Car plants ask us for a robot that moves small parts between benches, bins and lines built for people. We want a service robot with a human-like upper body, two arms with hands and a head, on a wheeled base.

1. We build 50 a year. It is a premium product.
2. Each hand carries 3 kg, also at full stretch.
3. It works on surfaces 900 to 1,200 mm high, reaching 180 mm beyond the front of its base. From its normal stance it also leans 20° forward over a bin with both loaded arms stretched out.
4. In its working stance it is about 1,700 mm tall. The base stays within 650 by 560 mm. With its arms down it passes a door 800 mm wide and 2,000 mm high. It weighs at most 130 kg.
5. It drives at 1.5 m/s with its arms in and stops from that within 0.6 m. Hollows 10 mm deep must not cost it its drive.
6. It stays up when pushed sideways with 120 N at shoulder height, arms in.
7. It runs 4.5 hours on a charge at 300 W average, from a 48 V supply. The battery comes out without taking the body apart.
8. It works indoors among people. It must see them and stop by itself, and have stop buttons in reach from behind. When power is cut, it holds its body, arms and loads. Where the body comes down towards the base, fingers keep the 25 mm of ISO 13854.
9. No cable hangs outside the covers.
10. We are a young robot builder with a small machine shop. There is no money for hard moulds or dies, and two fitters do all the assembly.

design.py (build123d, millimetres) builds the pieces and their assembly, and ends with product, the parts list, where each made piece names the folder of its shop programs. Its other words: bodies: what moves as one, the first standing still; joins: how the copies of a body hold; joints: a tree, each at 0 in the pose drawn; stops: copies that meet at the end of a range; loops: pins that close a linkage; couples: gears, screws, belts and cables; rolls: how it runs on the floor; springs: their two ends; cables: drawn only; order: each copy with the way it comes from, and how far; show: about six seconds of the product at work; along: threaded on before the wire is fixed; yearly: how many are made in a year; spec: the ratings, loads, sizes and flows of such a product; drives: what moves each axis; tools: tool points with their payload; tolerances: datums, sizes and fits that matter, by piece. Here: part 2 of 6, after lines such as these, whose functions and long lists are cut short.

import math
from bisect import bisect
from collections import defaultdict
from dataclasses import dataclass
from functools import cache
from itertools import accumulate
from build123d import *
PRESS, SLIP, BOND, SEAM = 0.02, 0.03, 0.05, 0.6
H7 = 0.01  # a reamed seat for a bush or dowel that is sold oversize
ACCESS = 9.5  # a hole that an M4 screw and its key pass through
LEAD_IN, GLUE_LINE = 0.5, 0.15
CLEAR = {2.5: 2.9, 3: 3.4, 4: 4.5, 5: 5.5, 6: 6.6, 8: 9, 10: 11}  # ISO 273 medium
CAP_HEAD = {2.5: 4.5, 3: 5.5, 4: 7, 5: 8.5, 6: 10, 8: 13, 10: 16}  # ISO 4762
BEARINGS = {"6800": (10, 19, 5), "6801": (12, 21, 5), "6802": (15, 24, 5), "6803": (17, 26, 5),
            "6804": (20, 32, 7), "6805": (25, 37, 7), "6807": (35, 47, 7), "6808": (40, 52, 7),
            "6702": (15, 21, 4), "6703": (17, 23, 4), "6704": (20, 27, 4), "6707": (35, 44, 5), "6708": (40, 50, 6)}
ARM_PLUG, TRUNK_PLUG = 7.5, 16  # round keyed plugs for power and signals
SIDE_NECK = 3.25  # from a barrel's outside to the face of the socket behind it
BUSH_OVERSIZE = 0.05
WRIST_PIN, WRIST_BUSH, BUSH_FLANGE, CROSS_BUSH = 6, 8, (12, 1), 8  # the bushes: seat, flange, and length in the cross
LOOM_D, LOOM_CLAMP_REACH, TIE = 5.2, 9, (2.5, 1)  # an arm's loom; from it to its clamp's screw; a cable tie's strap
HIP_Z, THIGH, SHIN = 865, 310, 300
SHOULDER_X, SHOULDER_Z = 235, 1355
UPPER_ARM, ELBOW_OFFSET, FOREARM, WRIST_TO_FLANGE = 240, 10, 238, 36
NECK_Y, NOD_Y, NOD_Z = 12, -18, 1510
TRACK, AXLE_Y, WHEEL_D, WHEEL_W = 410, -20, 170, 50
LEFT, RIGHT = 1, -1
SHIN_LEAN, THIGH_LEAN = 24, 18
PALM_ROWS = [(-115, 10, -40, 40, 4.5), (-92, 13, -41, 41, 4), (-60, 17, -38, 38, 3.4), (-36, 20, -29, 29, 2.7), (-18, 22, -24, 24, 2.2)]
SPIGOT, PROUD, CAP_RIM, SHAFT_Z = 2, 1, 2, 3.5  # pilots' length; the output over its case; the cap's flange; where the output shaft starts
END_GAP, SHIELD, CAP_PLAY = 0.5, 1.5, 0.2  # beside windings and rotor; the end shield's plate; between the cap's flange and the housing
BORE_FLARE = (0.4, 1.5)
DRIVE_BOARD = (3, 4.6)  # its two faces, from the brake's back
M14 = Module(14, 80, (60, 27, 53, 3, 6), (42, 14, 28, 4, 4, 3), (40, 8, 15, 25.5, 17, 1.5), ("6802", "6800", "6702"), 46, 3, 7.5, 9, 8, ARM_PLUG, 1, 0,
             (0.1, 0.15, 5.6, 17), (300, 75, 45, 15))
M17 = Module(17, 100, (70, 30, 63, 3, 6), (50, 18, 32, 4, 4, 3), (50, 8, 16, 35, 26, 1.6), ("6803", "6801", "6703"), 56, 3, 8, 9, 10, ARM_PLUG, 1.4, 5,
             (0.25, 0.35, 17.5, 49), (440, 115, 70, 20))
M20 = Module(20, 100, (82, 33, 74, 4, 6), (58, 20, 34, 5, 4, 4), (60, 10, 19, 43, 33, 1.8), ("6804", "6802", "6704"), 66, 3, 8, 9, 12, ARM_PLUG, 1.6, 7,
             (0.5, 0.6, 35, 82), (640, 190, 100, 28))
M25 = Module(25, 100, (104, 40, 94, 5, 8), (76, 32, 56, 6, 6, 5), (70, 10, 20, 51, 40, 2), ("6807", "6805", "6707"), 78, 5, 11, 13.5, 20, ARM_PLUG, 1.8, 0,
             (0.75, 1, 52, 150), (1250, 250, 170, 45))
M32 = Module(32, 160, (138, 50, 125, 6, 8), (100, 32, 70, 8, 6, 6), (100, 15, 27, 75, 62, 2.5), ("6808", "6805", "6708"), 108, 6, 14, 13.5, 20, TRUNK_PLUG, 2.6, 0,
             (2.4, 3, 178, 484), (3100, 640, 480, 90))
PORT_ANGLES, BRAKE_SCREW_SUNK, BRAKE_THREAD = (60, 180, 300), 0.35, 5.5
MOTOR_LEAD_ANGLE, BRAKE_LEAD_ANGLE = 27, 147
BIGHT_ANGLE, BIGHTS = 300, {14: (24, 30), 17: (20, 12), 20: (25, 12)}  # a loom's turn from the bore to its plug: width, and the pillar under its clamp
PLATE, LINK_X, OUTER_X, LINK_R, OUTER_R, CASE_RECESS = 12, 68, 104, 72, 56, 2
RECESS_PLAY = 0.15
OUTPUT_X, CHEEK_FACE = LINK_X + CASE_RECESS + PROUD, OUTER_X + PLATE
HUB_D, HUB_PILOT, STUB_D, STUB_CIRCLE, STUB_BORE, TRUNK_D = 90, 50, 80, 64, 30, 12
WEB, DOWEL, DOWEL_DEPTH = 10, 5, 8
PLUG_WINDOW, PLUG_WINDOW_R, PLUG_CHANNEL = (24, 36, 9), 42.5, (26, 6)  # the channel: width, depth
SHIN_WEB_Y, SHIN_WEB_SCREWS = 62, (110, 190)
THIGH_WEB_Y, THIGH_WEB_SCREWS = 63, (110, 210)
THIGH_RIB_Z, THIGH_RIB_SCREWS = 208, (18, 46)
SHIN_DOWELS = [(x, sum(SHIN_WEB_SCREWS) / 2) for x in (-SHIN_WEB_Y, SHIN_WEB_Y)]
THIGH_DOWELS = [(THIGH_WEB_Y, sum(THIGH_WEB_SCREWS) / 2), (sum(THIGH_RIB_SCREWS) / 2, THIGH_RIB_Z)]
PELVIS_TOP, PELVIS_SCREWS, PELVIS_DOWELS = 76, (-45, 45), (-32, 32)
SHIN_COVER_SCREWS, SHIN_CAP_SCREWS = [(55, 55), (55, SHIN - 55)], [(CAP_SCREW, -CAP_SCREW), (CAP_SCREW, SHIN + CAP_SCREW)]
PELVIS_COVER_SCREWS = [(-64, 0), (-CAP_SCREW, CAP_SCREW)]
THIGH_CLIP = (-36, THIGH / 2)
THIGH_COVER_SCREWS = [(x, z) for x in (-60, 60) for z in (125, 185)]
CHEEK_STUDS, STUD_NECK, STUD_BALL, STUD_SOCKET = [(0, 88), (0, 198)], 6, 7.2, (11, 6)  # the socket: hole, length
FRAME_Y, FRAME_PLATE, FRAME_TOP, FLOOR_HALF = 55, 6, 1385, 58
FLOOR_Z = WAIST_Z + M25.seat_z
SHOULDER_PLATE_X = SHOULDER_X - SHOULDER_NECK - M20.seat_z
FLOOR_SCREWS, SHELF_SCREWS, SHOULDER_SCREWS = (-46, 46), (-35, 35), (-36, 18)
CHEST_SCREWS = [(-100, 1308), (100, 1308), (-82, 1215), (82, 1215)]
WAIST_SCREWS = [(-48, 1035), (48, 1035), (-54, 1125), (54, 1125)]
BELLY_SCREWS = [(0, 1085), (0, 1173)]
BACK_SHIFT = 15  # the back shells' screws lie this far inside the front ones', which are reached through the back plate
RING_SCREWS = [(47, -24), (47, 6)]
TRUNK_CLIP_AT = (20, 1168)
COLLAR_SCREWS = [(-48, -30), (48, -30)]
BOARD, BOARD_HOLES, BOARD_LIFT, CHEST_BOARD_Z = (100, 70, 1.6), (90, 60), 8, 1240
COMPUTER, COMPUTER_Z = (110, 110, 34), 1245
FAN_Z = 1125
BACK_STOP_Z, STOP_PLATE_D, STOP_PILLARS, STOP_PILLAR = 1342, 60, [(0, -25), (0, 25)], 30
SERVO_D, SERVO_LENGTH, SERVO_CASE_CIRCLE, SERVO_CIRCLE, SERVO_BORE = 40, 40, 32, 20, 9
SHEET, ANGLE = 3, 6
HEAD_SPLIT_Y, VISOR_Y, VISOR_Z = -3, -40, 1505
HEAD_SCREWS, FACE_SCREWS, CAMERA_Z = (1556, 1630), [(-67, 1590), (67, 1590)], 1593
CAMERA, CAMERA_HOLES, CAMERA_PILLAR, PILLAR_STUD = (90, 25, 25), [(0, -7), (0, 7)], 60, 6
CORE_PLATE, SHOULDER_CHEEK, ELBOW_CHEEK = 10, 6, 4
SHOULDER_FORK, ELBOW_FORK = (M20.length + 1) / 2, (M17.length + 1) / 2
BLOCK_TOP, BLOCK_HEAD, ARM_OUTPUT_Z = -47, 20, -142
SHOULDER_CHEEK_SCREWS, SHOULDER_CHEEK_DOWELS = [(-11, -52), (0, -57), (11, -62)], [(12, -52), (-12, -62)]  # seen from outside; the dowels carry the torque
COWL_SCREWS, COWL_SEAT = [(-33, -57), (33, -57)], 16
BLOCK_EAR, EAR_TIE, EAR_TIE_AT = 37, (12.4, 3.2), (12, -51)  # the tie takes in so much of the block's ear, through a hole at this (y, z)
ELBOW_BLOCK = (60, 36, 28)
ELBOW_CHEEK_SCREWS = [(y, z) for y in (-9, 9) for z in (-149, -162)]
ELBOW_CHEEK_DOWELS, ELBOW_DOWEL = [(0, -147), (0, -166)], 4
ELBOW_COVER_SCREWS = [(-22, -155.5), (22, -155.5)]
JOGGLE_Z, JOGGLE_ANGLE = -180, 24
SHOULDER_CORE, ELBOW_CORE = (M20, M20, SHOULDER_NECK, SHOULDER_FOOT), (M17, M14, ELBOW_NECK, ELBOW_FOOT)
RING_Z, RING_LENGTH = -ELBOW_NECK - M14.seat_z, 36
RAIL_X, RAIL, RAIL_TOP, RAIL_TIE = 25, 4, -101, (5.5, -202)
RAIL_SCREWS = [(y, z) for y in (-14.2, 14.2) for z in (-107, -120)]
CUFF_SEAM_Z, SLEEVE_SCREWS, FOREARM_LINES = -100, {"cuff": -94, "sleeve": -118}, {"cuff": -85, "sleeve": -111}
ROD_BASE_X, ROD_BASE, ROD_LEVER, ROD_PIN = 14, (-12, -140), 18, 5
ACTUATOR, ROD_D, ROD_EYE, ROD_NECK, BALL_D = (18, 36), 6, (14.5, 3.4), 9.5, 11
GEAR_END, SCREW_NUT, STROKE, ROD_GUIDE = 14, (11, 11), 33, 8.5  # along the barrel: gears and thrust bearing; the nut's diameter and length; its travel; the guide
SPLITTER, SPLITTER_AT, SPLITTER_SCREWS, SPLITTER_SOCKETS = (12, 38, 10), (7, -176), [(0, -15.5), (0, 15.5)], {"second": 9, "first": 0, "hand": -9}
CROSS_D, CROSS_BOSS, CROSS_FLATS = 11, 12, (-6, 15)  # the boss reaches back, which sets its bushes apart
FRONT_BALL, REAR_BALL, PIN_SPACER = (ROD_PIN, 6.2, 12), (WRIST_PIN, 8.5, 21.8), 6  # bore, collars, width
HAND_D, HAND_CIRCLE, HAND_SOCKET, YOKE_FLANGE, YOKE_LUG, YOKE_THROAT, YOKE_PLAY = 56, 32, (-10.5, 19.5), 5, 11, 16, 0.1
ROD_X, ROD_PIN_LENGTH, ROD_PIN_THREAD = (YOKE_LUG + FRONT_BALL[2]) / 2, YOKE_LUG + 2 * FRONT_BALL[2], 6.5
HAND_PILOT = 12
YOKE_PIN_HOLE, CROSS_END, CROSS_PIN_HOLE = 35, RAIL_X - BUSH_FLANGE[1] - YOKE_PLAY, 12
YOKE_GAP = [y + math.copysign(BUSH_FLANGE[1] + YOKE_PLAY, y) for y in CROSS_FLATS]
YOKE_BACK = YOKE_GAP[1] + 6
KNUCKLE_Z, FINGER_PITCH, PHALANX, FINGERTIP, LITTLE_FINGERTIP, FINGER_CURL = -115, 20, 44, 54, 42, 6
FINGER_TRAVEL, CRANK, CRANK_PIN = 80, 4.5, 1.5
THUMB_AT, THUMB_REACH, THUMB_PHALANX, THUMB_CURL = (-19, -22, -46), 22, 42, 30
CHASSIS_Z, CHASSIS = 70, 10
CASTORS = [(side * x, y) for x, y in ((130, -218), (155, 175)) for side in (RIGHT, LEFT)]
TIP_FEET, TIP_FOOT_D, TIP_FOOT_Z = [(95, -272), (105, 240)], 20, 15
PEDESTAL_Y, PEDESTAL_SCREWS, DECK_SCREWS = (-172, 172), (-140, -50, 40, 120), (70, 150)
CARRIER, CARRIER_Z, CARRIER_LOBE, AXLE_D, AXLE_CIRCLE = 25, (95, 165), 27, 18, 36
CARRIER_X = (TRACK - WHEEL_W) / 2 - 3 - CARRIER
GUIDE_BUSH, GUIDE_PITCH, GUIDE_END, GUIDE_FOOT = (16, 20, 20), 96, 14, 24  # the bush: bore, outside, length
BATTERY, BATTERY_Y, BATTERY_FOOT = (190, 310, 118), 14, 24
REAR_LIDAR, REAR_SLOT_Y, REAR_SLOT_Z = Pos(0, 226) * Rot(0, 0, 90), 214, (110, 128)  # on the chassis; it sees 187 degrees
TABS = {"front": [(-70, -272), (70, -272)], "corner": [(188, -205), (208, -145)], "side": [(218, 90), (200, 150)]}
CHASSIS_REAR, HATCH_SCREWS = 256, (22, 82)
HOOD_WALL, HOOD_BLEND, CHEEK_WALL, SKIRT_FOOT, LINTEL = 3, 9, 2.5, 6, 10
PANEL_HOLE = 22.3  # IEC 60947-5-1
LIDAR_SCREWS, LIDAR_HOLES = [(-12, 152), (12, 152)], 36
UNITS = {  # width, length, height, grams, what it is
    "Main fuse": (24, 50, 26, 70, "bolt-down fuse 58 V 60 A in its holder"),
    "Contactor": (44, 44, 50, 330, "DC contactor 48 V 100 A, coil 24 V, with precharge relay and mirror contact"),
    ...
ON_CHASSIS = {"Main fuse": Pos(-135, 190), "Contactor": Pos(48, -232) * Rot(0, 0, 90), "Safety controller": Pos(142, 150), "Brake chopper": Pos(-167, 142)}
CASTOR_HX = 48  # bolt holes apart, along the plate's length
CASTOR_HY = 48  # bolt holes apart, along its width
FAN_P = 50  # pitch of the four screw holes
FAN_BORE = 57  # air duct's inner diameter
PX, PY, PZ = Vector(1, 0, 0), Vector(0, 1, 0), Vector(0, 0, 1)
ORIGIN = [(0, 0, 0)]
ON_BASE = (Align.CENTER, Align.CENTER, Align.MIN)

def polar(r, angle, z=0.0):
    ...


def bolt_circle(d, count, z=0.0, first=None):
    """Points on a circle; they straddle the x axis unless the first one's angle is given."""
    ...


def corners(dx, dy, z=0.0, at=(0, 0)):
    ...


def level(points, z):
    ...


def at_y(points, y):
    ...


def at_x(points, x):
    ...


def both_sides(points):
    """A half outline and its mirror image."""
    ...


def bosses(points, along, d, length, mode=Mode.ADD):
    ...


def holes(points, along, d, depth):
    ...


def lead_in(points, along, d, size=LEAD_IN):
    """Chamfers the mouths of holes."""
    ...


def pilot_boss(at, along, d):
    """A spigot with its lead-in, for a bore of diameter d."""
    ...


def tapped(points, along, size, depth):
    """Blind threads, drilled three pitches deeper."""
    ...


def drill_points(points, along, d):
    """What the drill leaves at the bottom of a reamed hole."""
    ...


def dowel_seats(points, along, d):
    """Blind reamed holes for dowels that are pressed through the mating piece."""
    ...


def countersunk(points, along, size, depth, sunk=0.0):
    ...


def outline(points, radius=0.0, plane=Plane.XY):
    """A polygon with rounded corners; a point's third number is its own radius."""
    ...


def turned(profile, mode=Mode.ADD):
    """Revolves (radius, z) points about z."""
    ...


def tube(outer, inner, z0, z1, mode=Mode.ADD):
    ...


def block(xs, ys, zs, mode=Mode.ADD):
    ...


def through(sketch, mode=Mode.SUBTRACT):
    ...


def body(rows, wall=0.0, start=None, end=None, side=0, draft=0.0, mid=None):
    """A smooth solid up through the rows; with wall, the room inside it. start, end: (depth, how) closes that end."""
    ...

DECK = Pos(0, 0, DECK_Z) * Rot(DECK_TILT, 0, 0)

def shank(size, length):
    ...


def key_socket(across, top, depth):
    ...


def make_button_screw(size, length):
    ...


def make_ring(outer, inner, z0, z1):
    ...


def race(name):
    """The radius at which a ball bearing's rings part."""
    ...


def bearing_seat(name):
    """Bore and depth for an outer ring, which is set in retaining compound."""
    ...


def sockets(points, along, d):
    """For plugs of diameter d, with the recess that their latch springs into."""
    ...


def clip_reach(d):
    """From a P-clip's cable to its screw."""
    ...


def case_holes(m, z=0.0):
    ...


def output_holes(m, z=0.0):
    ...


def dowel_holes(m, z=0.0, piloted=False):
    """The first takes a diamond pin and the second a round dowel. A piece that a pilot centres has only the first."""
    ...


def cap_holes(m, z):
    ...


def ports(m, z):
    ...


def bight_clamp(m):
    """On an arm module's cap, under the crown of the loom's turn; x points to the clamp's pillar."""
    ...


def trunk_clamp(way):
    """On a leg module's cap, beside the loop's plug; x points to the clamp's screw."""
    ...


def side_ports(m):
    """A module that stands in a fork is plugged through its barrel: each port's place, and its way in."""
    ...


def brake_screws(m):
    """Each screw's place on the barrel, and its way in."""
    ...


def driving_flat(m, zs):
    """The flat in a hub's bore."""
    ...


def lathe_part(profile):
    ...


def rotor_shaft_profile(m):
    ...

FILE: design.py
def make_rotor_shaft(m):
    with BuildPart() as shaft:
        lathe_part(rotor_shaft_profile(m))
        for zs in ((0, m.wave[1]), (m.brake_z, m.length)):  # the flats drive the wave generator and the brake disc
            block((m.flat, m.journal), (-m.journal, m.journal), zs, Mode.SUBTRACT)
    return shaft.part


def output_shaft_profile(m):
    """The bore is flared at both mouths for the loom."""
    r, bore, end, c = (m.shaft_d - SLIP) / 2, m.bore / 2, m.length + m.stub, 0.3
    flare, deep = BORE_FLARE
    return [(r - c, SHAFT_Z), (r, SHAFT_Z + c), (r, end - c), (r - c, end)], [(bore + flare, SHAFT_Z), (bore, SHAFT_Z + deep), (bore, end - deep), (bore + flare, end)]


def make_output_shaft(m):
    with BuildPart() as shaft:
        lathe_part(output_shaft_profile(m))
    return shaft.part


def end_cap_profile(m):
    seat, width = bearing_seat(m.bearings[1])
    r, rim, c = m.bay / 2, m.barrel / 2 - 0.2, LEAD_IN
    outside = [(r - c, m.cap_z), (r, m.cap_z + c), (r, m.length - CAP_RIM), (rim, m.length - CAP_RIM), (rim, m.length)]
    inside = [(seat / 2 + c, m.cap_z), (seat / 2, m.cap_z + c), (seat / 2, m.cap_z + width), (seat / 2 - 1.5, m.cap_z + width), (seat / 2 - 1.5, m.length)]
    return outside, inside


def make_end_cap(m):
    with BuildPart() as cap:
        lathe_part(end_cap_profile(m))
        countersunk(cap_holes(m, m.length), -PZ, 3, 10)
        holes(ports(m, m.length), -PZ, m.plug + 1, 10)
        if m.size in BIGHTS:
            holes([(bight_clamp(m) * Pos(LOOM_CLAMP_REACH, 0)).position], -PZ, 3, 10)
        if m == M32:
            holes([(trunk_clamp(way) * Pos(clip_reach(TRUNK_D), 0)).position for way in (-1, 1)], -PZ, 4, 10)
    return cap.part


def make_stator(m):
    d, stack, length, bore, _, rim = m.motor
    with BuildPart() as stator:
        tube(d, bore, m.stack_z, m.stack_z + stack)
        tube(d - 2 * rim, bore + 2, m.wall_z + END_GAP, m.wall_z + END_GAP + length)
    return stator.part


def make_rotor(m):
    return make_ring(m.motor[3] - 1.2, m.motor[4], *m.rotor)


def make_brake(m):
    """Coil, springs, armature and pressure plate round the disc. The motor's leads lie in the groove in its rim."""
    with BuildPart() as brake:
        tube(m.bay, m.journal + 3.6, m.brake_z, m.drive_z)
        tube(m.motor[0] - 13, m.journal, m.brake_z + 1.4, m.brake_z + 3.1, Mode.SUBTRACT)
        with PolarLocations(m.lead_r - 0.2, 1, MOTOR_LEAD_ANGLE):
            Box(m.lead_way, m.lead_way, m.length, align=(Align.MIN, Align.CENTER, Align.MIN), mode=Mode.SUBTRACT)
        holes(cap_holes(m, m.drive_z), -PZ, 3, 7)
        for at, way in brake_screws(m):
            holes([at], way, 3, barrel_wall(m) + BRAKE_THREAD)
    return brake.part


def barrel_wall(m):
    return (m.barrel - m.bay) / 2


def make_brake_disc(m):
    """Its hub slides on the rotor shaft's flat, so that the armature presses it on the plate and both faces brake."""
    with BuildPart() as disc:
        tube(m.journal + 3, m.journal + SLIP, m.brake_z - END_GAP, m.drive_z)
        tube(m.motor[0] - 14, m.journal, m.brake_z + 1.5, m.brake_z + 3)
        driving_flat(m, (m.brake_z + LEAD_IN, m.drive_z))
    return disc.part


def make_motor_encoder(m):
    return make_ring(m.journal + 8, m.journal - SLIP - PRESS, m.drive_z + END_GAP, m.drive_z + 2.5)


def make_output_encoder(m):
    return make_ring(m.shaft_d + 6, m.shaft_d - SLIP - PRESS, m.drive_z + 5, m.drive_z + 8)


def make_servo_drive(m):
    """A ring-shaped board that lifts off over the output's code ring. It has an encoder reader on each face, three spacers, its bridge,
    sockets for motor and brake underneath, and three keyed sockets that stand through the cap; the keys are left undrawn"""
    under, over = (m.drive_z + z for z in DRIVE_BOARD)
    with BuildPart() as drive:
        tube(m.motor[0] - 1, m.shaft_d + 7, under, over)
        bosses(cap_holes(m, m.drive_z), PZ, 5.5, m.drive_length)
        bosses(ports(m, over), PZ, m.plug, m.length - over)
        with Locations((0, 0, over)), PolarLocations(m.port_circle / 2, 6, 30):
            Box(4, 3, 1.2, align=ON_BASE)
        for angle in (MOTOR_LEAD_ANGLE, BRAKE_LEAD_ANGLE):
            with Locations(Rot(0, 0, angle) * Pos(m.lead_r + m.lead / 2, 0, under - 0.5)):
                Box(m.lead + 1, m.lead_way, 1)
        if m.stub:
            with Locations((0, 0, m.port_z)), PolarLocations(m.port_circle / 2, 3, PORT_ANGLES[0]):
                Box(m.barrel - m.port_circle - 2 * SIDE_NECK, m.plug + 0.5, m.plug - 0.7)
        for at, way in side_ports(m):
            sockets([Vector(at) + way * SIDE_NECK], way, m.plug)
            holes([at], way, m.plug - 1, SIDE_NECK)
        sockets(ports(m, m.length), -PZ, m.plug)
        holes(cap_holes(m, m.drive_z), PZ, CLEAR[3], m.drive_length)
    return drive.part


def output_seat(m, at, thickness, frame=Location(), piloted=True):
    """Clearance holes for the screws into a module's output, and its dowel holes."""
    for points, d in ((output_holes(m), CLEAR[m.output[3]]), (dowel_holes(m, piloted=piloted), m.output[5] - PRESS)):
        holes([(frame * Pos(at) * Pos(p)).position for p in points], Plane(frame).z_dir, d, thickness)


def case_seat(m, thickness, z=0.0):
    """The bore for a module's barrel, and the threads for its case screws."""
    holes([(0, 0, z)], PZ, m.barrel, thickness)
    holes(case_holes(m, z), PZ, m.case[3], thickness)


# ======== Leg frame, all
def shifted(points, at):
    return [(p[0] + at[0], p[1] + at[1], p[2]) for p in points]


def output_hub_profile():
    pilot, spigot, length, c = (M32.output[1] - SLIP) / 2, (HUB_PILOT - SLIP) / 2, OUTER_X - OUTPUT_X, LEAD_IN
    outside = [(pilot - c, -SPIGOT), (pilot, c - SPIGOT), (pilot, 0), (HUB_D / 2, 0), (HUB_D / 2, length), (spigot, length),
               (spigot, length + 4 - c), (spigot - c, length + 4)]
    return outside, [(12, -SPIGOT), (12, 6), (21, 6), (21, length + 4)]


def make_output_hub():
    with BuildPart() as hub:
        lathe_part(output_hub_profile())
        output_seat(M32, (0, 0, 0), OUTER_X - OUTPUT_X)
    return hub.part


def idler_stub_profile():
    bore, _, width = BEARINGS["6808"]
    spigot, r, abut, shoulder, c = (HUB_PILOT - SLIP) / 2, (bore - SLIP) / 2, round(race("6808") - 0.1, 1), OUTER_X - LINK_X - PLATE, LEAD_IN
    outside = [(spigot - c, -4), (spigot, c - 4), (spigot, 0), (STUB_D / 2, 0), (STUB_D / 2, WEB), (abut, WEB), (abut, shoulder), (r, shoulder),
               (r, shoulder + width - c), (r - c, shoulder + width)]
    return outside, [(STUB_BORE / 2 + 2, -4), (STUB_BORE / 2, -2), (STUB_BORE / 2, shoulder + width - 1), (STUB_BORE / 2 + 1, shoulder + width)]


def make_idler_stub():
    with BuildPart() as stub:
        lathe_part(idler_stub_profile())
        holes(bolt_circle(STUB_CIRCLE, 4), PZ, 6, WEB)
    return stub.part


def plug_channel(at):
    """In the right plate's inner face, from the front window out past the edge: the loop's plug slides in along it."""
    with BuildSketch(Plane.XY.offset(PLATE)) as channel:
        with Locations((at[0] - LINK_R, at[1])):
            SlotOverall(2 * (LINK_R - PLUG_WINDOW_R + PLUG_WINDOW[2]), PLUG_CHANNEL[0])
    return channel.sketch


def inner_joint(side, at, onward=1):
    """The left plate of shin and pelvis takes a reducer's case, the right one the idler bearing. The right one has a window over each of the drive's plugs:
    the loop's at the front, and that of the loom which runs on up (1) or down (-1) the link."""
    centre = [(*at, 0)]
    if side == LEFT:
        holes(centre, PZ, M32.case[0] + RECESS_PLAY, CASE_RECESS)
        holes(centre, PZ, M32.output[0] + 3, PLATE)
        holes(shifted(case_holes(M32), at), PZ, M32.case[3], PLATE)
    else:
        seat, width = bearing_seat("6808")
        holes(centre, PZ, seat, width)
        holes(centre, PZ, round(seat) - 4, PLATE)
        lead_in(centre, PZ, seat)
        with BuildSketch() as windows:
            with Locations([Pos(*at) * Rot(0, 0, angle) * Pos(PLUG_WINDOW_R, 0) for angle in (PORT_ANGLES[1], onward * PORT_ANGLES[0])]):
                RectangleRounded(*PLUG_WINDOW)
        through(windows.sketch)
        extrude(plug_channel(at), -PLUG_CHANNEL[1], mode=Mode.SUBTRACT)


def outer_joint(side, at):
    """The left plate of thigh and pedestal is screwed and dowelled to an output hub, the right one screwed to an idler stub."""
    holes([(*at, 0)], PZ, HUB_PILOT, PLATE)
    if side == LEFT:
        holes(shifted(output_holes(M32), at), PZ, CLEAR[M32.output[3]], PLATE)
        holes(shifted(dowel_holes(M32, piloted=True), at), PZ, M32.output[5] + H7, PLATE)
    else:
        holes(shifted(bolt_circle(STUB_CIRCLE, 4), at), PZ, CLEAR[6], PLATE)


def shin_access(z, angle):
    near = [(y, at - z) for y, at in both_sides(SHIN_COVER_SCREWS + SHIN_CAP_SCREWS) if abs(at - z) < LINK_R]
    return [tuple(round(v, 1) for v in Vector(p).rotate(Axis.Z, -angle)) for p in near]


def make_shin_plate(side):
    with BuildPart() as plate:
        with BuildSketch():
            with Locations((0, SHIN / 2)):
                SlotCenterToCenter(SHIN, 2 * LINK_R, rotation=90)
                RectangleRounded(80, 130, 25, mode=Mode.SUBTRACT)
        extrude(amount=PLATE)
        for y, onward in ((0, 1), (SHIN, -1)):
            inner_joint(side, (0, y), onward)
        holes([(x, y, 0) for x in (-SHIN_WEB_Y, SHIN_WEB_Y) for y in SHIN_WEB_SCREWS], PZ, CLEAR[6], PLATE)
        holes(level(SHIN_DOWELS, 0), PZ, DOWEL - PRESS, PLATE)
        holes(level(both_sides(SHIN_COVER_SCREWS + SHIN_CAP_SCREWS), 0), PZ, 4, PLATE)
    return plate.part


def span(screws):
    """The length of a thigh's web round its screws."""
    return screws[-1] - screws[0] + 2 * WEB


def cross_web(half, ys, screws):
    """A plate between two side plates, tapped in both ends; a dowel between the screws lines the plates' bores up."""
    block((-half, half), ys, (0, WEB))
    for side in (LEFT, RIGHT):
        tapped([(side * half, y, WEB / 2) for y in screws], -PX * side, 6, 15)
        dowel_seats([(side * half, sum(screws) / 2, WEB / 2)], -PX * side, DOWEL)


def make_shin_web():
    with BuildPart() as web:
        cross_web(LINK_X, (SHIN_WEB_SCREWS[0] - 15, SHIN_WEB_SCREWS[-1] + 15), SHIN_WEB_SCREWS)
        through(outline(both_sides([(36, SHIN / 2 - 30), (36, SHIN / 2 + 30)]), 18))
    return web.part


def make_thigh_plate(side):
    with BuildPart() as plate:
        with BuildSketch():
            with Locations((0, THIGH / 2)):
                SlotCenterToCenter(THIGH, 2 * OUTER_R, rotation=90)
            add(outline([(0, 30), (OUTER_R, 30), (THIGH_WEB_Y + 9, 95, 30), (THIGH_WEB_Y + 9, 225, 30), (OUTER_R, 280), (0, 280)]))
            with Locations((0, (CHEEK_STUDS[0][1] + CHEEK_STUDS[1][1]) / 2)):
                RectangleRounded(64, 76, 22, mode=Mode.SUBTRACT)
        extrude(amount=PLATE)
        for y in (0, THIGH):
            outer_joint(side, (0, y))
        holes([*((THIGH_WEB_Y, y, 0) for y in THIGH_WEB_SCREWS), *((x, THIGH_RIB_Z, 0) for x in THIGH_RIB_SCREWS)], PZ, CLEAR[6], PLATE)
        holes(level(THIGH_DOWELS, 0), PZ, DOWEL - PRESS, PLATE)
        holes(level(CHEEK_STUDS, 0), PZ, STUD_SOCKET[0], PLATE)
        holes([p for p in shin_access(SHIN, SHIN_LEAN + THIGH_LEAN) if p[1] > OUTER_R], PZ, ACCESS, PLATE)
        if side == RIGHT:
            holes([(THIGH_CLIP[0] - clip_reach(TRUNK_D), THIGH_CLIP[1], 0)], PZ, 4, PLATE)
    return plate.part


def make_thigh_web():
    with BuildPart() as web:
        cross_web(OUTER_X, (THIGH_WEB_SCREWS[0] - WEB, THIGH_WEB_SCREWS[-1] + WEB), THIGH_WEB_SCREWS)
        through(outline(both_sides([(42, 128), (42, 192)]), 18))
        holes(level(THIGH_COVER_SCREWS, 0), PZ, CLEAR[4], WEB)
    return web.part


def make_thigh_rib():
    with BuildPart() as rib:
        cross_web(OUTER_X, (THIGH_RIB_SCREWS[0] - WEB, THIGH_RIB_SCREWS[-1] + WEB), THIGH_RIB_SCREWS)
    return rib.part


def make_pelvis_plate(side):
    with BuildPart() as plate:
        with BuildSketch():
            with BuildLine():
                drum = CenterArc((0, 0), LINK_R, 168, 204)
                Polyline(drum @ 1, (FLOOR_HALF, PELVIS_TOP), (-FLOOR_HALF, PELVIS_TOP), drum @ 0)
            make_face()
        extrude(amount=PLATE)
        inner_joint(side, (0, 0))
        holes(level(both_sides(PELVIS_COVER_SCREWS), 0), PZ, 4, PLATE)
        tapped([(x, PELVIS_TOP, PLATE / 2) for x in PELVIS_SCREWS], -PY, 6, 13)
        dowel_seats([(x, PELVIS_TOP, PLATE / 2) for x in PELVIS_DOWELS], -PY, DOWEL)
    return plate.part


def waist_plate_screws(z, ys=PELVIS_SCREWS):
    return [(side * (LINK_X + PLATE / 2), y, z) for side in (LEFT, RIGHT) for y in ys]


def make_waist_plate():
    with BuildPart() as plate:
        with BuildSketch():
            RectangleRounded(2 * (LINK_X + PLATE + 6), 2 * FLOOR_HALF, 8)
        extrude(amount=PLATE)
        output_seat(M25, (0, 0, 0), PLATE, piloted=False)
        holes(ORIGIN, PZ, M25.bore, PLATE)
        holes(waist_plate_screws(0), PZ, CLEAR[6], PLATE)
        holes(waist_plate_screws(0, PELVIS_DOWELS), PZ, DOWEL - PRESS, PLATE)
        holes(waist_plate_screws(PLATE / 2), PZ, CAP_HEAD[6] + 1, PLATE)
    return plate.part


# ======== Torso frame, all
def edge_threads(xs, size):
    """Threads in the two edges that the frame plates lie on."""
    for side in (-1, 1):
        tapped([(x, side * FRAME_Y, PLATE / 2) for x in xs], -PY * side, size, 12)


def make_torso_floor():
    with BuildPart() as floor:
        Box(2 * FLOOR_HALF, 2 * FRAME_Y, PLATE, align=ON_BASE)
        case_seat(M25, PLATE)
        edge_threads(FLOOR_SCREWS, 5)
    return floor.part


def frame_screws():
    """(x, z) of the screws that hold a frame plate to floor, shoulder plates and neck shelf."""
    return [*((x, FLOOR_Z + PLATE / 2) for x in FLOOR_SCREWS), *((x, FRAME_TOP - PLATE / 2) for x in SHELF_SCREWS),
            *both_sides([(SHOULDER_PLATE_X - PLATE / 2, SHOULDER_Z + z) for z in SHOULDER_SCREWS])]


def shell_screws(points, side):
    return [(x - math.copysign(BACK_SHIFT, x) * (side > 0), z) for x, z in points]


def computer_holes(z=0.0, at=(0, 0)):
    return corners(COMPUTER[0] - 30, COMPUTER[1] + 12, z, at)


def make_frame_plate(side):
    """The front (-1) or back (1) of the torso's frame; y is the height over the floor."""
    lip = FRAME_PLATE / 2
    with BuildPart() as plate:
        with BuildSketch():
            add(outline(both_sides([(FLOOR_HALF, FLOOR_Z - lip, 3), (FLOOR_HALF, 1085, 60), (SHOULDER_PLATE_X + lip, 1295, 20), (SHOULDER_PLATE_X + lip, FRAME_TOP + lip, 3)])))
            add(outline(both_sides([(80, 1322), (80, 1360)]), 14), mode=Mode.SUBTRACT)
            with Locations((0, FAN_Z)):
                Circle(FAN_BORE / 2, mode=Mode.SUBTRACT)
        extrude(amount=FRAME_PLATE)
        holes(level(frame_screws(), 0), PZ, CLEAR[5], FRAME_PLATE)
        if side < 0:
            holes(level(CHEST_SCREWS + WAIST_SCREWS + BELLY_SCREWS, 0), PZ, CLEAR[4], FRAME_PLATE)
            holes(corners(*BOARD_HOLES, at=(0, CHEST_BOARD_Z)), PZ, 3, FRAME_PLATE)
        else:
            fixings = computer_holes(at=(0, COMPUTER_Z)) + corners(FAN_P, FAN_P, at=(0, FAN_Z))[::3]
            fixings.append((TRUNK_CLIP_AT[0] + clip_reach(TRUNK_D), TRUNK_CLIP_AT[1], 0))
            fixings += shifted(level(STOP_PILLARS, 0), (0, BACK_STOP_Z))
            holes(level(shell_screws(CHEST_SCREWS + WAIST_SCREWS, side), 0) + fixings, PZ, 4, FRAME_PLATE)
            holes(level(CHEST_SCREWS + WAIST_SCREWS + BELLY_SCREWS, 0) + corners(*BOARD_HOLES, at=(0, CHEST_BOARD_Z)), PZ, ACCESS, FRAME_PLATE)
    return plate.part


def make_shoulder_plate():
    """x is up."""
    with BuildPart() as plate:
        top = FRAME_TOP - SHOULDER_Z
        extrude(outline([(-48, -FRAME_Y), (top, -FRAME_Y), (46, -24, 10), (46, 24, 10), (top, FRAME_Y), (-48, FRAME_Y)]), PLATE)
        case_seat(M20, PLATE)
        holes([(z, y, 0) for y, z in both_sides(RING_SCREWS)], PZ, 3, PLATE)
        edge_threads(SHOULDER_SCREWS, 5)
    return plate.part


def make_neck_shelf():
    with BuildPart() as shelf:
        Box(2 * FLOOR_HALF, 2 * FRAME_Y, PLATE, align=ON_BASE)
        holes(shifted(bolt_circle(SERVO_CASE_CIRCLE, 4), (0, NECK_Y)) + level(COLLAR_SCREWS, 0), PZ, CLEAR[3], PLATE)
        holes([(0, NECK_Y, 0)], PZ, 16, PLATE)
        through(outline(both_sides([(24, -42), (24, -16)]), 10))
        edge_threads(SHELF_SCREWS, 5)
    return shelf.part


def make_stop_plate():
    """Carries the stop button in the robot's back, and is the yellow ground that shows round it."""
    with BuildPart() as plate:
        tube(STOP_PLATE_D, PANEL_HOLE, 0, SHEET)
        holes(level(STOP_PILLARS, 0), PZ, CLEAR[4], SHEET)
    return plate.part


# ======== Neck, all
def make_neck_servo():
    with BuildPart() as case:
        tube(SERVO_D, 8, 0, SERVO_LENGTH - 2)
        holes([(0, 0, SERVO_LENGTH - 10)], PZ, 30.1, 10)
        holes(bolt_circle(SERVO_CASE_CIRCLE, 4), PZ, 3, 7)
    return case.part


def make_neck_servo_output():
    with BuildPart() as output:
        tube(30, 8, SERVO_LENGTH - 9.95, SERVO_LENGTH)
        holes(bolt_circle(SERVO_CIRCLE, 4, SERVO_LENGTH), -PZ, 3, 7)
    return output.part


def quarter_bend(plane, length):
    """The metal of a square bend about the plane's origin, in its +x, -y quarter."""
    with BuildSketch(plane) as bend:
        Circle(2 * SHEET)
        Circle(SHEET, mode=Mode.SUBTRACT)
        Rectangle(2 * SHEET, 2 * SHEET, align=(Align.MIN, Align.MAX), mode=Mode.INTERSECT)
    extrude(bend.sketch, length)


def angle_sheet(base, leg):
    """A sheet with one square bend along y. The base lies on z = 0 at x < 0; the leg, drawn at x > 0, stands up from the bend."""
    extrude(base, SHEET)
    root = leg.edges().sort_by(Axis.X)[0].bounding_box()
    quarter_bend(Plane.XZ.offset(-root.max.Y).shift_origin((0, root.max.Y, 2 * SHEET)), root.size.Y)
    extrude(Plane((2 * SHEET, 0, 2 * SHEET), x_dir=PZ, z_dir=-PX) * leg, SHEET)


ANGLE_X = SERVO_LENGTH / 2 + ANGLE  # from the neck's middle to the outside of a bracket
NECK_TOP = FRAME_TOP + SERVO_LENGTH


def milled_angle(profile, width):
    """A wall that stands along x = 0, and a flat leg for a servo's holes."""
    extrude(outline(profile), width)
    block((ANGLE, 200), (-200, 200), (ANGLE, width), Mode.SUBTRACT)


def servo_holes(at, circle):
    holes([(*at, 0)], PZ, SERVO_BORE, ANGLE)
    holes(shifted(bolt_circle(circle, 4), at), PZ, CLEAR[3], ANGLE)


def make_neck_bracket():
    """x is up from the yaw servo's output, and y forward from its axis."""
    up, ahead = NOD_Z - NECK_TOP, NECK_Y - NOD_Y
    with BuildPart() as bracket:
        milled_angle([(0, -15), (68, -15, 20), (up + 20, ahead - 20, 12), (up + 20, ahead + 18, 8), (up - 17, ahead + 18, 8),
                      (up - 18, ahead - 12, 10), (56, 4, 10), (28, 4, 10), (16, 15, 5), (0, 15)], ANGLE_X + 15)
        servo_holes((up, ahead), SERVO_CASE_CIRCLE)
        holes([(0, 0, ANGLE_X)], PX, SERVO_BORE, ANGLE)
        holes([(0, u, ANGLE_X + v) for u, v, _ in bolt_circle(SERVO_CIRCLE, 4)], PX, CLEAR[3], ANGLE)
    return bracket.part


def make_head_plate():
    """x is forward from its back, and y up from the pitch axis."""
    low, high, ahead = HEAD_SCREWS[0] - NOD_Z - 10, HEAD_SCREWS[1] - NOD_Z + 10, HEAD_SPLIT_Y + ANGLE - NOD_Y
    with BuildPart() as plate:
        milled_angle([(0, low), (16, low, 9), (16, 17, 9), (ahead - 14, 11, 4), (ahead - 14, -14, 6), (ahead + 14, -14, 8), (ahead + 14, low, 20),
                      (ANGLE, low + 26, 10), (ANGLE, high), (0, high)], ANGLE_X + 10)
        servo_holes((ahead, 0), SERVO_CIRCLE)
        holes([(0, z - NOD_Z, ANGLE_X) for z in (*HEAD_SCREWS, *(CAMERA_Z + up for _, up in CAMERA_HOLES))], PX, CLEAR[3], ANGLE)
    return plate.part


def make_camera():
    width, height, depth = CAMERA
    with BuildPart() as camera:
        with BuildSketch():
            SlotOverall(width, height)
        extrude(amount=depth)
        holes([(x, 0, depth) for x in (-25, 0, 25)], -PZ, 10, 1)
        holes(level(CAMERA_HOLES, 0), PZ, 3, 7)
    return camera.part


# ======== Arm frame but for the wrist
def foot_frame(m, neck):
    """A core's foot: z runs from the next module's output face in toward the ring."""
    return Location(Plane((-neck, 0, (m.length + 1) / 2), x_dir=PZ, z_dir=PX))


def foot_half(neighbour):
    return neighbour.output[2] / 2 + 4


def core_port(neighbour):
    return neighbour.bore / 2 + 4.5


def core_web(m, neighbour, neck):
    with BuildSketch() as web:
        Circle(m.case[0] / 2)
        Rectangle(neck, 2 * foot_half(neighbour), align=(Align.MAX, Align.CENTER))
        fillet(web.vertices().filter_by_position(Axis.X, 1 - neck, 0), 9)
    return web.sketch


def core_cable_way(m, wall):
    with BuildSketch() as way:
        with Locations((wall, 0)):
            RectangleRounded(-wall - m.barrel / 2 - 4, 14, 6.5, align=(Align.MIN, Align.CENTER))
    return way.sketch


def make_core(m, neighbour, neck, foot):
    """A ring that holds module m, on a foot that is screwed to its neighbour's output."""
    half, sole, ring = foot_half(neighbour), Plane(foot_frame(m, neck)), Plane.XY.offset(m.seat_z)
    with BuildPart() as core:
        extrude(ring * core_web(m, neighbour, neck), CORE_PLATE)
        extrude(ring * core_cable_way(m, foot - neck), CORE_PLATE, mode=Mode.SUBTRACT)
        with BuildSketch(sole):
            Circle(half + 3)
            Rectangle(100, 2 * half, mode=Mode.INTERSECT)
        extrude(amount=foot)
        pilot_boss(sole.origin, -PX, neighbour.output[1])
        holes([sole.origin - PX * SPIGOT], PX, core_port(neighbour), foot + SPIGOT + 3)
        output_seat(neighbour, (0, 0, 0), foot, sole.location)
        case_seat(m, CORE_PLATE, m.seat_z)
        holes(core_cover_screws(m, m.seat_z), PZ, 3, CORE_PLATE)
    return core.part


def make_shoulder_core():
    return make_core(*SHOULDER_CORE)


def make_elbow_core():
    return make_core(*ELBOW_CORE)


def cheek_eye(m, driven, face, thickness):
    """A fork's cheek is screwed to the output, or rides on the output shaft's far end. face: its outside, at the axis."""
    if driven:
        countersunk([face.from_local_coords(p) for p in output_holes(m)], -face.z_dir, m.output[3], thickness)
        holes([face.from_local_coords(p) for p in dowel_holes(m)], -face.z_dir, m.output[5] - PRESS, thickness)
    else:
        holes([face.origin], -face.z_dir, m.shaft_d + SLIP, thickness)


def make_shoulder_cheek(driven):
    with BuildPart() as cheek:
        with BuildSketch():
            with BuildLine():
                eye = CenterArc((0, 0), 25, -7, 194)
                Polyline(eye @ 1, (-17.5, BLOCK_TOP - BLOCK_HEAD - 1), (17.5, BLOCK_TOP - BLOCK_HEAD - 1), eye @ 0)
            make_face()
            fillet(vertices().group_by(Axis.Y)[0], 6)
        extrude(amount=SHOULDER_CHEEK)
        cheek_eye(M20, driven, Plane.XY.offset(SHOULDER_CHEEK), SHOULDER_CHEEK)
        countersunk(level(SHOULDER_CHEEK_SCREWS, SHOULDER_CHEEK), -PZ, 4, SHOULDER_CHEEK)
        holes(level(SHOULDER_CHEEK_DOWELS, 0), PZ, DOWEL - PRESS, SHOULDER_CHEEK)
    return cheek.part


def shoulder_block_profile():
    foot, r, bore = ARM_OUTPUT_Z + M17.seat_z, M17.case[0] / 2, M17.barrel / 2
    outside = [(r, foot), (r, BLOCK_TOP - BLOCK_HEAD + 0.5), (46, BLOCK_TOP - BLOCK_HEAD + 0.5), (46, BLOCK_TOP)]
    return outside, [(bore + LEAD_IN, foot), (bore, foot + LEAD_IN), (bore, BLOCK_TOP)]


def on_fork(points, way, y):
    """A shoulder cheek's holes at the front (-1) or the back (1) of the block."""
    return [(-way * x, way * y, z) for x, z in points]


def make_shoulder_block():
    """The sleeve round the upper arm's module, with a head that takes the cheeks and the cowl."""
    quarter = [(BLOCK_EAR, COWL_SEAT, 1), (24, COWL_SEAT, 4.5), (24, 32, 5), (17.5, SHOULDER_FORK)]
    with BuildPart() as sleeve:
        lathe_part(shoulder_block_profile())
        with BuildSketch(Plane.XY.offset(BLOCK_TOP)):
            Circle(50)
            add(outline(both_sides([*((x, -y, *r) for x, y, *r in reversed(quarter)), *quarter])), mode=Mode.SUBTRACT)
        extrude(amount=-BLOCK_HEAD, mode=Mode.SUBTRACT)
        tapped(case_holes(M17, ARM_OUTPUT_Z + M17.seat_z), PZ, 3, 8)
        for side in (-1, 1):
            tapped(on_fork(SHOULDER_CHEEK_SCREWS, side, SHOULDER_FORK), -PY * side, 4, 9)
            dowel_seats(on_fork(SHOULDER_CHEEK_DOWELS, side, SHOULDER_FORK), -PY * side, DOWEL)
        holes(at_y(COWL_SCREWS, -COWL_SEAT), PY, CLEAR[3], 2 * COWL_SEAT)
        holes(at_x([EAR_TIE_AT], -BLOCK_EAR), PX, CLEAR[3], 2 * BLOCK_EAR)
    return sleeve.part


def make_elbow_block():
    width, depth, height = ELBOW_BLOCK
    with BuildPart() as part:
        block((-width / 2, width / 2), (-depth / 2, depth / 2), (ARM_OUTPUT_Z - height, ARM_OUTPUT_Z))
        pilot_boss((0, 0, ARM_OUTPUT_Z), PZ, M17.output[1])
        holes([(0, 0, ARM_OUTPUT_Z - height)], PZ, M17.bore + 2, height + SPIGOT)
        output_seat(M17, (0, 0, ARM_OUTPUT_Z - height), height)
        holes(dowel_holes(M17, ARM_OUTPUT_Z - height, piloted=True), PZ, CLEAR[4], height - 10)
        for side in (LEFT, RIGHT):
            tapped(at_x(ELBOW_CHEEK_SCREWS, side * width / 2), -PX * side, 4, 9.5)
            dowel_seats(at_x(ELBOW_CHEEK_DOWELS, side * width / 2), -PX * side, ELBOW_DOWEL)
        holes(at_y(ELBOW_COVER_SCREWS, -depth / 2), PY, CLEAR[3], depth)
    return part.part


def joggle():
    """The elbow cheeks step out from the block to the module: the bends' radius, the straight between them, and the step's height."""
    radius, angle = ELBOW_CHEEK, math.radians(JOGGLE_ANGLE)
    both = 2 * radius + ELBOW_CHEEK
    straight = (ELBOW_FORK - ELBOW_BLOCK[0] / 2 - both * (1 - math.cos(angle))) / math.sin(angle)
    return radius, straight, both * math.sin(angle) + straight * math.cos(angle)


def elbow_cheek_outline():
    """Seen along the elbow's axis, in (y, z)."""
    under = JOGGLE_Z - joggle()[2] - 4
    with BuildSketch() as sketch:
        with BuildLine():
            eye = CenterArc((-ELBOW_OFFSET, -UPPER_ARM), 23, 150, 205)
            Polyline(eye @ 1, (16, under), (16, ARM_OUTPUT_Z - 0.5), (-16, ARM_OUTPUT_Z - 0.5), (-16, under), eye @ 0)
        make_face()
    return sketch.sketch

def make_elbow_cheek(side):
    """The one at +x is screwed to the output."""
    radius, _, drop = joggle()
    inner, lead, t = ELBOW_BLOCK[0] / 2, math.tan(math.radians(JOGGLE_ANGLE / 2)), ELBOW_CHEEK
    edge = [(inner, -130), (inner, JOGGLE_Z - (radius + t) * lead, radius + t), (ELBOW_FORK, JOGGLE_Z - drop + radius * lead, radius), (ELBOW_FORK, -280),
            (ELBOW_FORK + t, -280), (ELBOW_FORK + t, JOGGLE_Z - drop + (radius + t) * lead, radius + t), (inner + t, JOGGLE_Z - radius * lead, radius), (inner + t, -130)]
    with BuildPart() as cheek:
        extrude(outline([(side * x, *rest) for x, *rest in edge], plane=Plane.XZ), 50, both=True)
        through(Plane.YZ * elbow_cheek_outline(), Mode.INTERSECT)
        cheek_eye(M17, side == LEFT, Plane((side * (ELBOW_FORK + t), -ELBOW_OFFSET, -UPPER_ARM), x_dir=PZ, z_dir=PX * side), t)
        countersunk(at_x(ELBOW_CHEEK_SCREWS, side * (inner + t)), -PX * side, 4, t)
        holes(at_x(ELBOW_CHEEK_DOWELS, side * inner), PX * side, ELBOW_DOWEL - PRESS, t)
    return cheek.part


def forearm_ring_profile():
    r, bore, end = M14.case[0] / 2, M14.barrel / 2, RING_Z - RING_LENGTH
    return [(r, end), (r, RING_Z)], [(bore, end), (bore, RING_Z - LEAD_IN), (bore + LEAD_IN, RING_Z)]


def sleeve_screws(kind, lift=0.0):
    """Each screw's place on the ring's underside, and its way out."""
    return [(polar(M14.case[0] / 2 + lift, angle, SLEEVE_SCREWS[kind]), Vector(polar(1, angle))) for angle in (60, 120)]


def make_forearm_ring():
    with BuildPart() as ring:
        lathe_part(forearm_ring_profile())
        for side in (LEFT, RIGHT):
            block((side * RAIL_X, side * 40), (-30, 30), (RAIL_TOP, RING_Z - RING_LENGTH), Mode.SUBTRACT)
            holes(at_x(RAIL_SCREWS, side * RAIL_X), -PX * side, 3, 12)
        tapped(case_holes(M14, RING_Z), -PZ, 3, 6)
        for kind in SLEEVE_SCREWS:
            for at, way in sleeve_screws(kind):
                holes([at], -way, 3, 10)
    return ring.part


def make_forearm_rail():
    with BuildPart() as rail:
        with BuildSketch():
            with BuildLine():
                eye = CenterArc((0, -FOREARM), 8.5, 186, 168)
                Polyline(eye @ 1, (18, -155), (18, RAIL_TOP - 0.3), (-18, RAIL_TOP - 0.3), (-18, -155), eye @ 0)
            make_face()
        extrude(amount=RAIL)
        holes(level(RAIL_SCREWS, 0), PZ, CLEAR[3], RAIL)
        holes([(*ROD_BASE, 0)], PZ, WRIST_PIN - PRESS, RAIL)
        holes([(*RAIL_TIE, 0)], PZ, CLEAR[4], RAIL)
        holes(shifted(level(SPLITTER_SCREWS, 0), SPLITTER_AT), PZ, CLEAR[3], RAIL)
        holes([(0, -FOREARM, 0)], PZ, WRIST_BUSH + H7, RAIL)
    return rail.part


def make_bus_splitter():
    with BuildPart() as splitter:
        with BuildSketch():
            RectangleRounded(*SPLITTER[:2], 2)
        extrude(amount=SPLITTER[2])
        sockets([(0, y, SPLITTER[2]) for y in SPLITTER_SOCKETS.values()], -PZ, ARM_PLUG)
        holes(level(SPLITTER_SCREWS, 0), PZ, 3, 7)
    return splitter.part


def make_wrist_bush(length):
    """The flange lies on z = 0 and takes the thrust. The bore is what it closes to in an H7 seat."""
    (rim, flange), bore, r = BUSH_FLANGE, (WRIST_PIN + SLIP) / 2, (WRIST_BUSH + BUSH_OVERSIZE) / 2
    with BuildPart() as bush:
        turned([(bore, flange - length), (r - 0.3, flange - length), (r, flange - length + LEAD_IN), (r, 0), (rim / 2, 0), (rim / 2, flange), (bore, flange)])
    return bush.part


def make_spacer():
    return make_ring(10, WRIST_PIN + 0.3, 0, PIN_SPACER)


def wrist_cross_profile():
    """Two arms, and the disc that the boss is milled from."""
    r, disc, half, end, c = CROSS_D / 2, CROSS_FLATS[1] + 2, CROSS_BOSS / 2, CROSS_END, LEAD_IN
    return [(r - c, -end), (r, c - end), (r, -half), (disc, -half), (disc, half), (r, half), (r, end - c), (r - c, end)], [(0, -end), (0, end)]


def cross_boss():
    return outline(both_sides([(CROSS_BOSS / 2, y) for y in CROSS_FLATS]))


def make_wrist_cross():
    """z is the pitch axis, y the sideways one."""
    front, back = CROSS_FLATS
    with BuildPart() as cross:
        lathe_part(wrist_cross_profile())
        through(cross_boss(), Mode.INTERSECT)
        holes([(0, front, 0)], PY, WRIST_BUSH + H7, back - front)
        for way in (-1, 1):
            holes([(0, 0, way * CROSS_END)], -PZ * way, WRIST_PIN - PRESS, CROSS_PIN_HOLE)
            drill_points([(0, 0, way * (CROSS_END - CROSS_PIN_HOLE))], -PZ * way, WRIST_PIN)
    return cross.part


def make_wrist_yoke():
    """About the wrist's centre; the long lug carries the pin that the actuators push."""
    sole = -WRIST_TO_FLANGE
    with BuildPart() as yoke:
        bosses([(0, 0, sole)], PZ, HAND_D, YOKE_FLANGE)
        block((-YOKE_LUG / 2, YOKE_LUG / 2), (-ROD_LEVER - ROD_PIN, YOKE_BACK), (sole, YOKE_LUG / 2))
        block((-10, 10), YOKE_GAP, (-YOKE_THROAT, 10), Mode.SUBTRACT)
        holes([(0, YOKE_BACK, 0)], -PY, WRIST_PIN - PRESS, YOKE_PIN_HOLE)
        drill_points([(0, YOKE_BACK - YOKE_PIN_HOLE, 0)], -PY, WRIST_PIN)
        holes([(-YOKE_LUG / 2, -ROD_LEVER, 0)], PX, ROD_PIN + H7, YOKE_LUG)
        holes(bolt_circle(HAND_CIRCLE, 4, sole), PZ, CLEAR[3], YOKE_FLANGE)
        holes([(*HAND_SOCKET, sole)], PZ, ARM_PLUG + 1, YOKE_FLANGE)
        holes([(0, 0, sole)], PZ, HAND_PILOT, SPIGOT + 0.3)
    return yoke.part


def make_rod_pin():
    """A shoulder screw; its ground shoulder carries both front balls, and its nut keeps them on."""
    with BuildPart() as pin:
        turned([(0, 4), (4.5, 4, 0.4), (4.5, 0), (ROD_PIN / 2, 0), (ROD_PIN / 2, -ROD_PIN_LENGTH), (2, -ROD_PIN_LENGTH), *shank(4, ROD_PIN_LENGTH + ROD_PIN_THREAD)])
        key_socket(2.5, 4, 2.5)
    return pin.part


def make_lock_nut():  # ISO 10511 M4
    with BuildPart() as nut:
        with BuildSketch():
            RegularPolygon(3.5, 6, major_radius=False)
        extrude(amount=3.2)
        turned([(0, 3.2), (3.3, 3.2), (3.3, 4.5), (2.8, 5), (0, 5)])
        holes(ORIGIN, PZ, 4, 5)
    return nut.part


ROD_LENGTH = math.hypot(FOREARM + ROD_BASE[1], ROD_LEVER + ROD_BASE[0], ROD_BASE_X - ROD_X)
BARREL_Z = ROD_EYE[0] / 2 + 0.25


def rod_eye(z):
    bosses([(-ROD_EYE[1] / 2, 0, z)], PX, *ROD_EYE)
    with Locations((0, 0, z)):
        Sphere(BALL_D / 2 + 0.04, rotation=(0, 90, 0), mode=Mode.SUBTRACT)


def make_wrist_actuator():
    """Screw barrel with a 16 mm motor, its encoder and its spring-applied brake beside it; z runs from the rear ball to the front one."""
    (width, depth), (nut_d, nut), way_z = ACTUATOR, SCREW_NUT, BARREL_Z + GEAR_END
    with BuildPart() as case:
        with BuildSketch(Plane.XY.offset(BARREL_Z)):
            with Locations((0, (width - depth) / 2)):
                RectangleRounded(width, depth, 6)
        extrude(amount=GEAR_END + nut + STROKE + ROD_GUIDE)
        block((-ROD_EYE[1] / 2, ROD_EYE[1] / 2), (-4, 4), (5, BARREL_Z))
        holes([(0, 0, way_z)], PZ, ROD_D + 0.1, ROD_LENGTH)
        holes([(0, 0, way_z)], PZ, nut_d + 0.1, nut + STROKE)
        rod_eye(0)
    return case.part


def make_wrist_rod():
    """Drawn at half its stroke. The screw, which runs in its nut and on inside it, stays undrawn"""
    nut_z = BARREL_Z + GEAR_END + STROKE / 2
    with BuildPart() as rod:
        bosses([(0, 0, nut_z)], PZ, ROD_D, ROD_LENGTH - nut_z - ROD_NECK)
        block((-ROD_EYE[1] / 2, ROD_EYE[1] / 2), (-2.4, 2.4), (ROD_LENGTH - ROD_NECK, ROD_LENGTH - BALL_D / 2))  # a flat neck, which lets the eye tilt
        bosses([(0, 0, nut_z)], PZ, *SCREW_NUT)
        rod_eye(ROD_LENGTH)
    return rod.part


def make_rod_ball(bore, collar, width):
    """Its collars keep the eye clear of what lies beside it."""
    with BuildPart() as ball:
        Sphere(BALL_D / 2)
        Cylinder(collar / 2, width)
        Cylinder((bore + SLIP) / 2, width, mode=Mode.SUBTRACT)
    return ball.part


# ======== Hands, bought whole. The left palm faces -x; the fingers point to -z.
def finger_places():
    return [FINGER_PITCH * (k - 1.5) for k in range(4)]


def crank_pin(angle):
    """(x, z) of a linkage pin about its joint; the angle counts from the back of the hand, the way that a finger curls."""
    return polar(CRANK, -angle)[:2]


KNUCKLE_CRANK, TIP_CRANK = 180 + FINGER_TRAVEL / 2, -FINGER_TRAVEL / 2


def make_palm(side):
    x, y, z = side * THUMB_AT[0], *THUMB_AT[1:]
    with BuildPart() as palm:
        add(body(PALM_ROWS))
        turned([(0, 0), (HAND_D / 2, 0, 2), (HAND_D / 2, -22, 5), (16, -28), (0, -28)])
        bosses([(0, -39, KNUCKLE_Z)], PY, 18, 78)
        for at in finger_places():
            block((-30, 30), (at - 5.1, at + 5.1), (KNUCKLE_Z - 20, KNUCKLE_Z + 9), Mode.SUBTRACT)
        bosses([(0, -38, KNUCKLE_Z)], PY, 3, 76)
        across, up = crank_pin(KNUCKLE_CRANK)
        bosses([(side * across, -38, KNUCKLE_Z + up)], PY, CRANK_PIN, 76)
        bosses([(x, y, z - 17)], PZ, 17, 44)
        block((x + side * 9.5, x - side * 40), (y + 9.5, y - 40), (z - 11.1, z + 11.1), Mode.SUBTRACT)
        bosses([(x, y, z - 12)], PZ, 4, 24)
        holes(bolt_circle(HAND_CIRCLE, 4), -PZ, 3, 8)
        pilot_boss((0, 0, 0), PZ, HAND_PILOT)
        bosses([(*HAND_SOCKET, 0)], PZ, ARM_PLUG, YOKE_FLANGE)  # its socket stands through the yoke
        sockets([(*HAND_SOCKET, YOKE_FLANGE)], -PZ, ARM_PLUG)
        cuff_screw = Plane((side * (HAND_D / 2 - 3), 0, -11), z_dir=PX * side)
        holes([cuff_screw.origin], cuff_screw.z_dir, 9, 4)
        add(cuff_screw * make_button_screw(4, 6))
    return palm.part


def make_finger():
    """Slit along its middle for the link; each end has a curved slot for the link's pin."""
    with BuildPart() as finger:
        with BuildSketch(Plane.XY.offset(-12)):
            RectangleRounded(18, FINGER_PITCH - 1.5, 6)
        with BuildSketch(Plane.XY.offset(-PHALANX + 1.5)):
            RectangleRounded(16, FINGER_PITCH - 2, 6)
        loft()
        through(outline([(0, -PHALANX), (-20, 20 - PHALANX), (-20, -PHALANX)], plane=Plane.XZ))
        holes([(0, -10, -PHALANX)], PY, 14.6, 20)
        with BuildSketch(Plane.XZ):
            with Locations((0, -PHALANX / 2)):
                SlotCenterToCenter(PHALANX, 13, rotation=90)
            Circle(8.5)
            for z, middle in ((0, 180), (-PHALANX, 0)):
                with Locations((0, z)):
                    SlotArc(Edge.make_circle(CRANK, start_angle=middle - 48, end_angle=middle + 48), CRANK_PIN + 0.3, mode=Mode.SUBTRACT)
                    Circle(1.55, mode=Mode.SUBTRACT)
        extrude(amount=5, both=True)
        with BuildSketch(Plane.XZ):
            with Locations((0, -PHALANX / 2)):
                SlotCenterToCenter(PHALANX, 13.4, rotation=90)
        extrude(amount=1.1, both=True, mode=Mode.SUBTRACT)
    return finger.part


def make_finger_link():
    """Crosses from the palm's pin to the tip's, so that the tip curls as far again as the finger."""
    ends = [Vector(crank_pin(KNUCKLE_CRANK)), Vector(crank_pin(TIP_CRANK)) - Vector(0, PHALANX)]
    with BuildPart() as link:
        with BuildSketch(Plane.XZ):
            SlotCenterPoint((ends[0] + ends[1]) / 2, ends[0], 2)
            with Locations(ends):
                Circle(2)
                Circle((CRANK_PIN + BOND) / 2, mode=Mode.SUBTRACT)
        extrude(amount=1, both=True)
    return link.part


def finger_pad(length, thickness, width):
    """A tapered end with a round nose, below its joint."""
    with BuildPart() as pad:
        for z, scale_by in ((0, 1), (-length, 0.7)):
            with BuildSketch(Plane.XY.offset(z)):
                RectangleRounded(thickness * scale_by, width * scale_by, 0.45 * thickness * scale_by)
        loft()
        fillet(pad.edges().group_by(Axis.Z)[0], 0.27 * thickness)
    return pad.part


def make_fingertip(length):
    """About its joint: a fork round the end of the finger, with the joint's pin and the link's."""
    with BuildPart() as tip:
        add(finger_pad(length, 16, 18))
        through(outline([(0, 0), (-20, 0), (-20, -20)], plane=Plane.XZ))
        bosses([(0, -8.5, 0)], PY, 14, 17)
        holes([(0, -5.1, 0)], PY, 13.4, 10.2)
        extrude(outline([(0, -6.7), (0, 0), (10, 0), (10, 10), (-10, 10), (-10, -6.7)], plane=Plane.XZ), 5.1, both=True, mode=Mode.SUBTRACT)
        bosses([(0, -6, 0)], PY, 3, 12)
        bosses(at_y([crank_pin(TIP_CRANK - FINGER_CURL)], -6), PY, CRANK_PIN, 12)
    return tip.part


def make_thumb_base():
    with BuildPart() as base:
        Cylinder(9, 22)
        with BuildSketch(Plane.XZ):
            with Locations((THUMB_REACH / 2, 0)):
                SlotCenterToCenter(THUMB_REACH, 16)
            with Locations((THUMB_REACH, 0)):
                Circle(1.55, mode=Mode.SUBTRACT)
        extrude(amount=4, both=True)
        Cylinder(2.05, 22, mode=Mode.SUBTRACT)
    return base.part


def make_thumb():
    """Like a finger it points to -z from its joint."""
    with BuildPart() as thumb:
        for z, thickness, width in ((0, 22, 20), (-20, 28, 21), (4 - THUMB_PHALANX, 24, 20)):
            with BuildSketch(Plane.XY.offset(z)):
                RectangleRounded(thickness, width, 6)
        loft()
        bosses([(0, -9, 0)], PY, 21, 18)
        block((-20, 20), (-4.1, 4.1), (-9, 20), Mode.SUBTRACT)
        bosses([(0, -5, 0)], PY, 3, 10)
        bosses([(0, -5, -THUMB_PHALANX)], PY, 13, 10)
        add(Pos(0, 0, -THUMB_PHALANX) * Rot(0, THUMB_CURL, 0) * make_thumb_tip(), mode=Mode.SUBTRACT)
    return thumb.part


def make_thumb_tip():
    with BuildPart() as tip:
        add(finger_pad(36, 19, 19))
        holes([(0, -5, 0)], PY, 13, 10)
    return tip.part


# ======== Base frame and what it carries, all
def all_tabs():
    return TABS["front"] + [p for kind in ("corner", "side") for side in (LEFT, RIGHT) for p in tabs(kind, side)]


def over_axle(side, z):
    """In the middle of a wheel's carrier."""
    return (side * (CARRIER_X + CARRIER / 2), AXLE_Y, z)


def guide_posts(at=(0, 0, 0)):
    return [(at[0], at[1] + way * GUIDE_PITCH / 2, at[2]) for way in (-1, 1)]


def hatch_screws(side, y):
    """Where a rear skirt is screwed to the chassis's edge."""
    return [(side * x, y, CHASSIS_Z + CHASSIS / 2) for x in HATCH_SCREWS]


def lidar_holes(z=0.0):
    return [(0, way * LIDAR_HOLES / 2, z) for way in (-1, 1)]


def foot_holes(unit, z=0.0):
    """The two holes in a bought unit's foot, about its middle."""
    return [(0, side * (UNITS[unit][1] / 2 + 6), z) for side in (-1, 1)]


def make_chassis():
    edge, bay = CARRIER_X + CARRIER, CARRIER_LOBE + 5
    notch = [(232, -112, 4), (edge, -112, 6), (edge, AXLE_Y - bay, 4), (CHEEK_FACE + 8, AXLE_Y - bay, 10), (CHEEK_FACE + 8, AXLE_Y + bay, 10),
             (edge, AXLE_Y + bay, 4), (edge, 72, 6), (234, 72, 4)]
    with BuildPart() as chassis:
        extrude(outline(both_sides([(150, -287, 120), (226, -190, 120), *notch, (218, 176, 120), (140, CHASSIS_REAR, 120)])), CHASSIS)
        holes([p for at in CASTORS for p in corners(CASTOR_HX, CASTOR_HY, at=at)], PZ, 6, CHASSIS)
        for side in (LEFT, RIGHT):
            holes([(side * (OUTER_X + PLATE / 2), y, 0) for y in PEDESTAL_SCREWS], PZ, CLEAR[8], CHASSIS)
            holes(guide_posts(over_axle(side, 0)), PZ, CLEAR[8], CHASSIS)
            tapped(level(hatch_screws(side, CHASSIS_REAR), CHASSIS / 2), -PY, 4, 10)
        holes(level(both_sides(TIP_FEET), 0), PZ, CLEAR[8], CHASSIS)
        holes(level(all_tabs(), 0), PZ, 4, CHASSIS)
        for unit, place in ON_CHASSIS.items():
            holes([(place * Pos(p)).position for p in foot_holes(unit)], PZ, 4, CHASSIS)
        holes([(REAR_LIDAR * Pos(p)).position for p in lidar_holes()], PZ, CLEAR[4], CHASSIS)
        holes(battery_holes(0, (0, BATTERY_Y)), PZ, 6, CHASSIS)
    return chassis.part


def tip_foot_profile():
    r, length = TIP_FOOT_D / 2, CHASSIS_Z - TIP_FOOT_Z
    return [(r - 4, 0), (r, 4), (r, length - LEAD_IN), (r - LEAD_IN, length)], [(0, 0), (0, length)]


def make_tip_foot():
    """Hangs clear of the floor outside the castors, and catches the robot when a castor runs into something."""
    with BuildPart() as foot:
        lathe_part(tip_foot_profile())
        tapped([(0, 0, CHASSIS_Z - TIP_FOOT_Z)], -PZ, 8, 22)
    return foot.part


def under_deck(y):
    """(y, z) of the point of the hood's underside that lies y along the deck."""
    return tuple((DECK * Pos(0, y, -HOOD_WALL)).position)[1:]
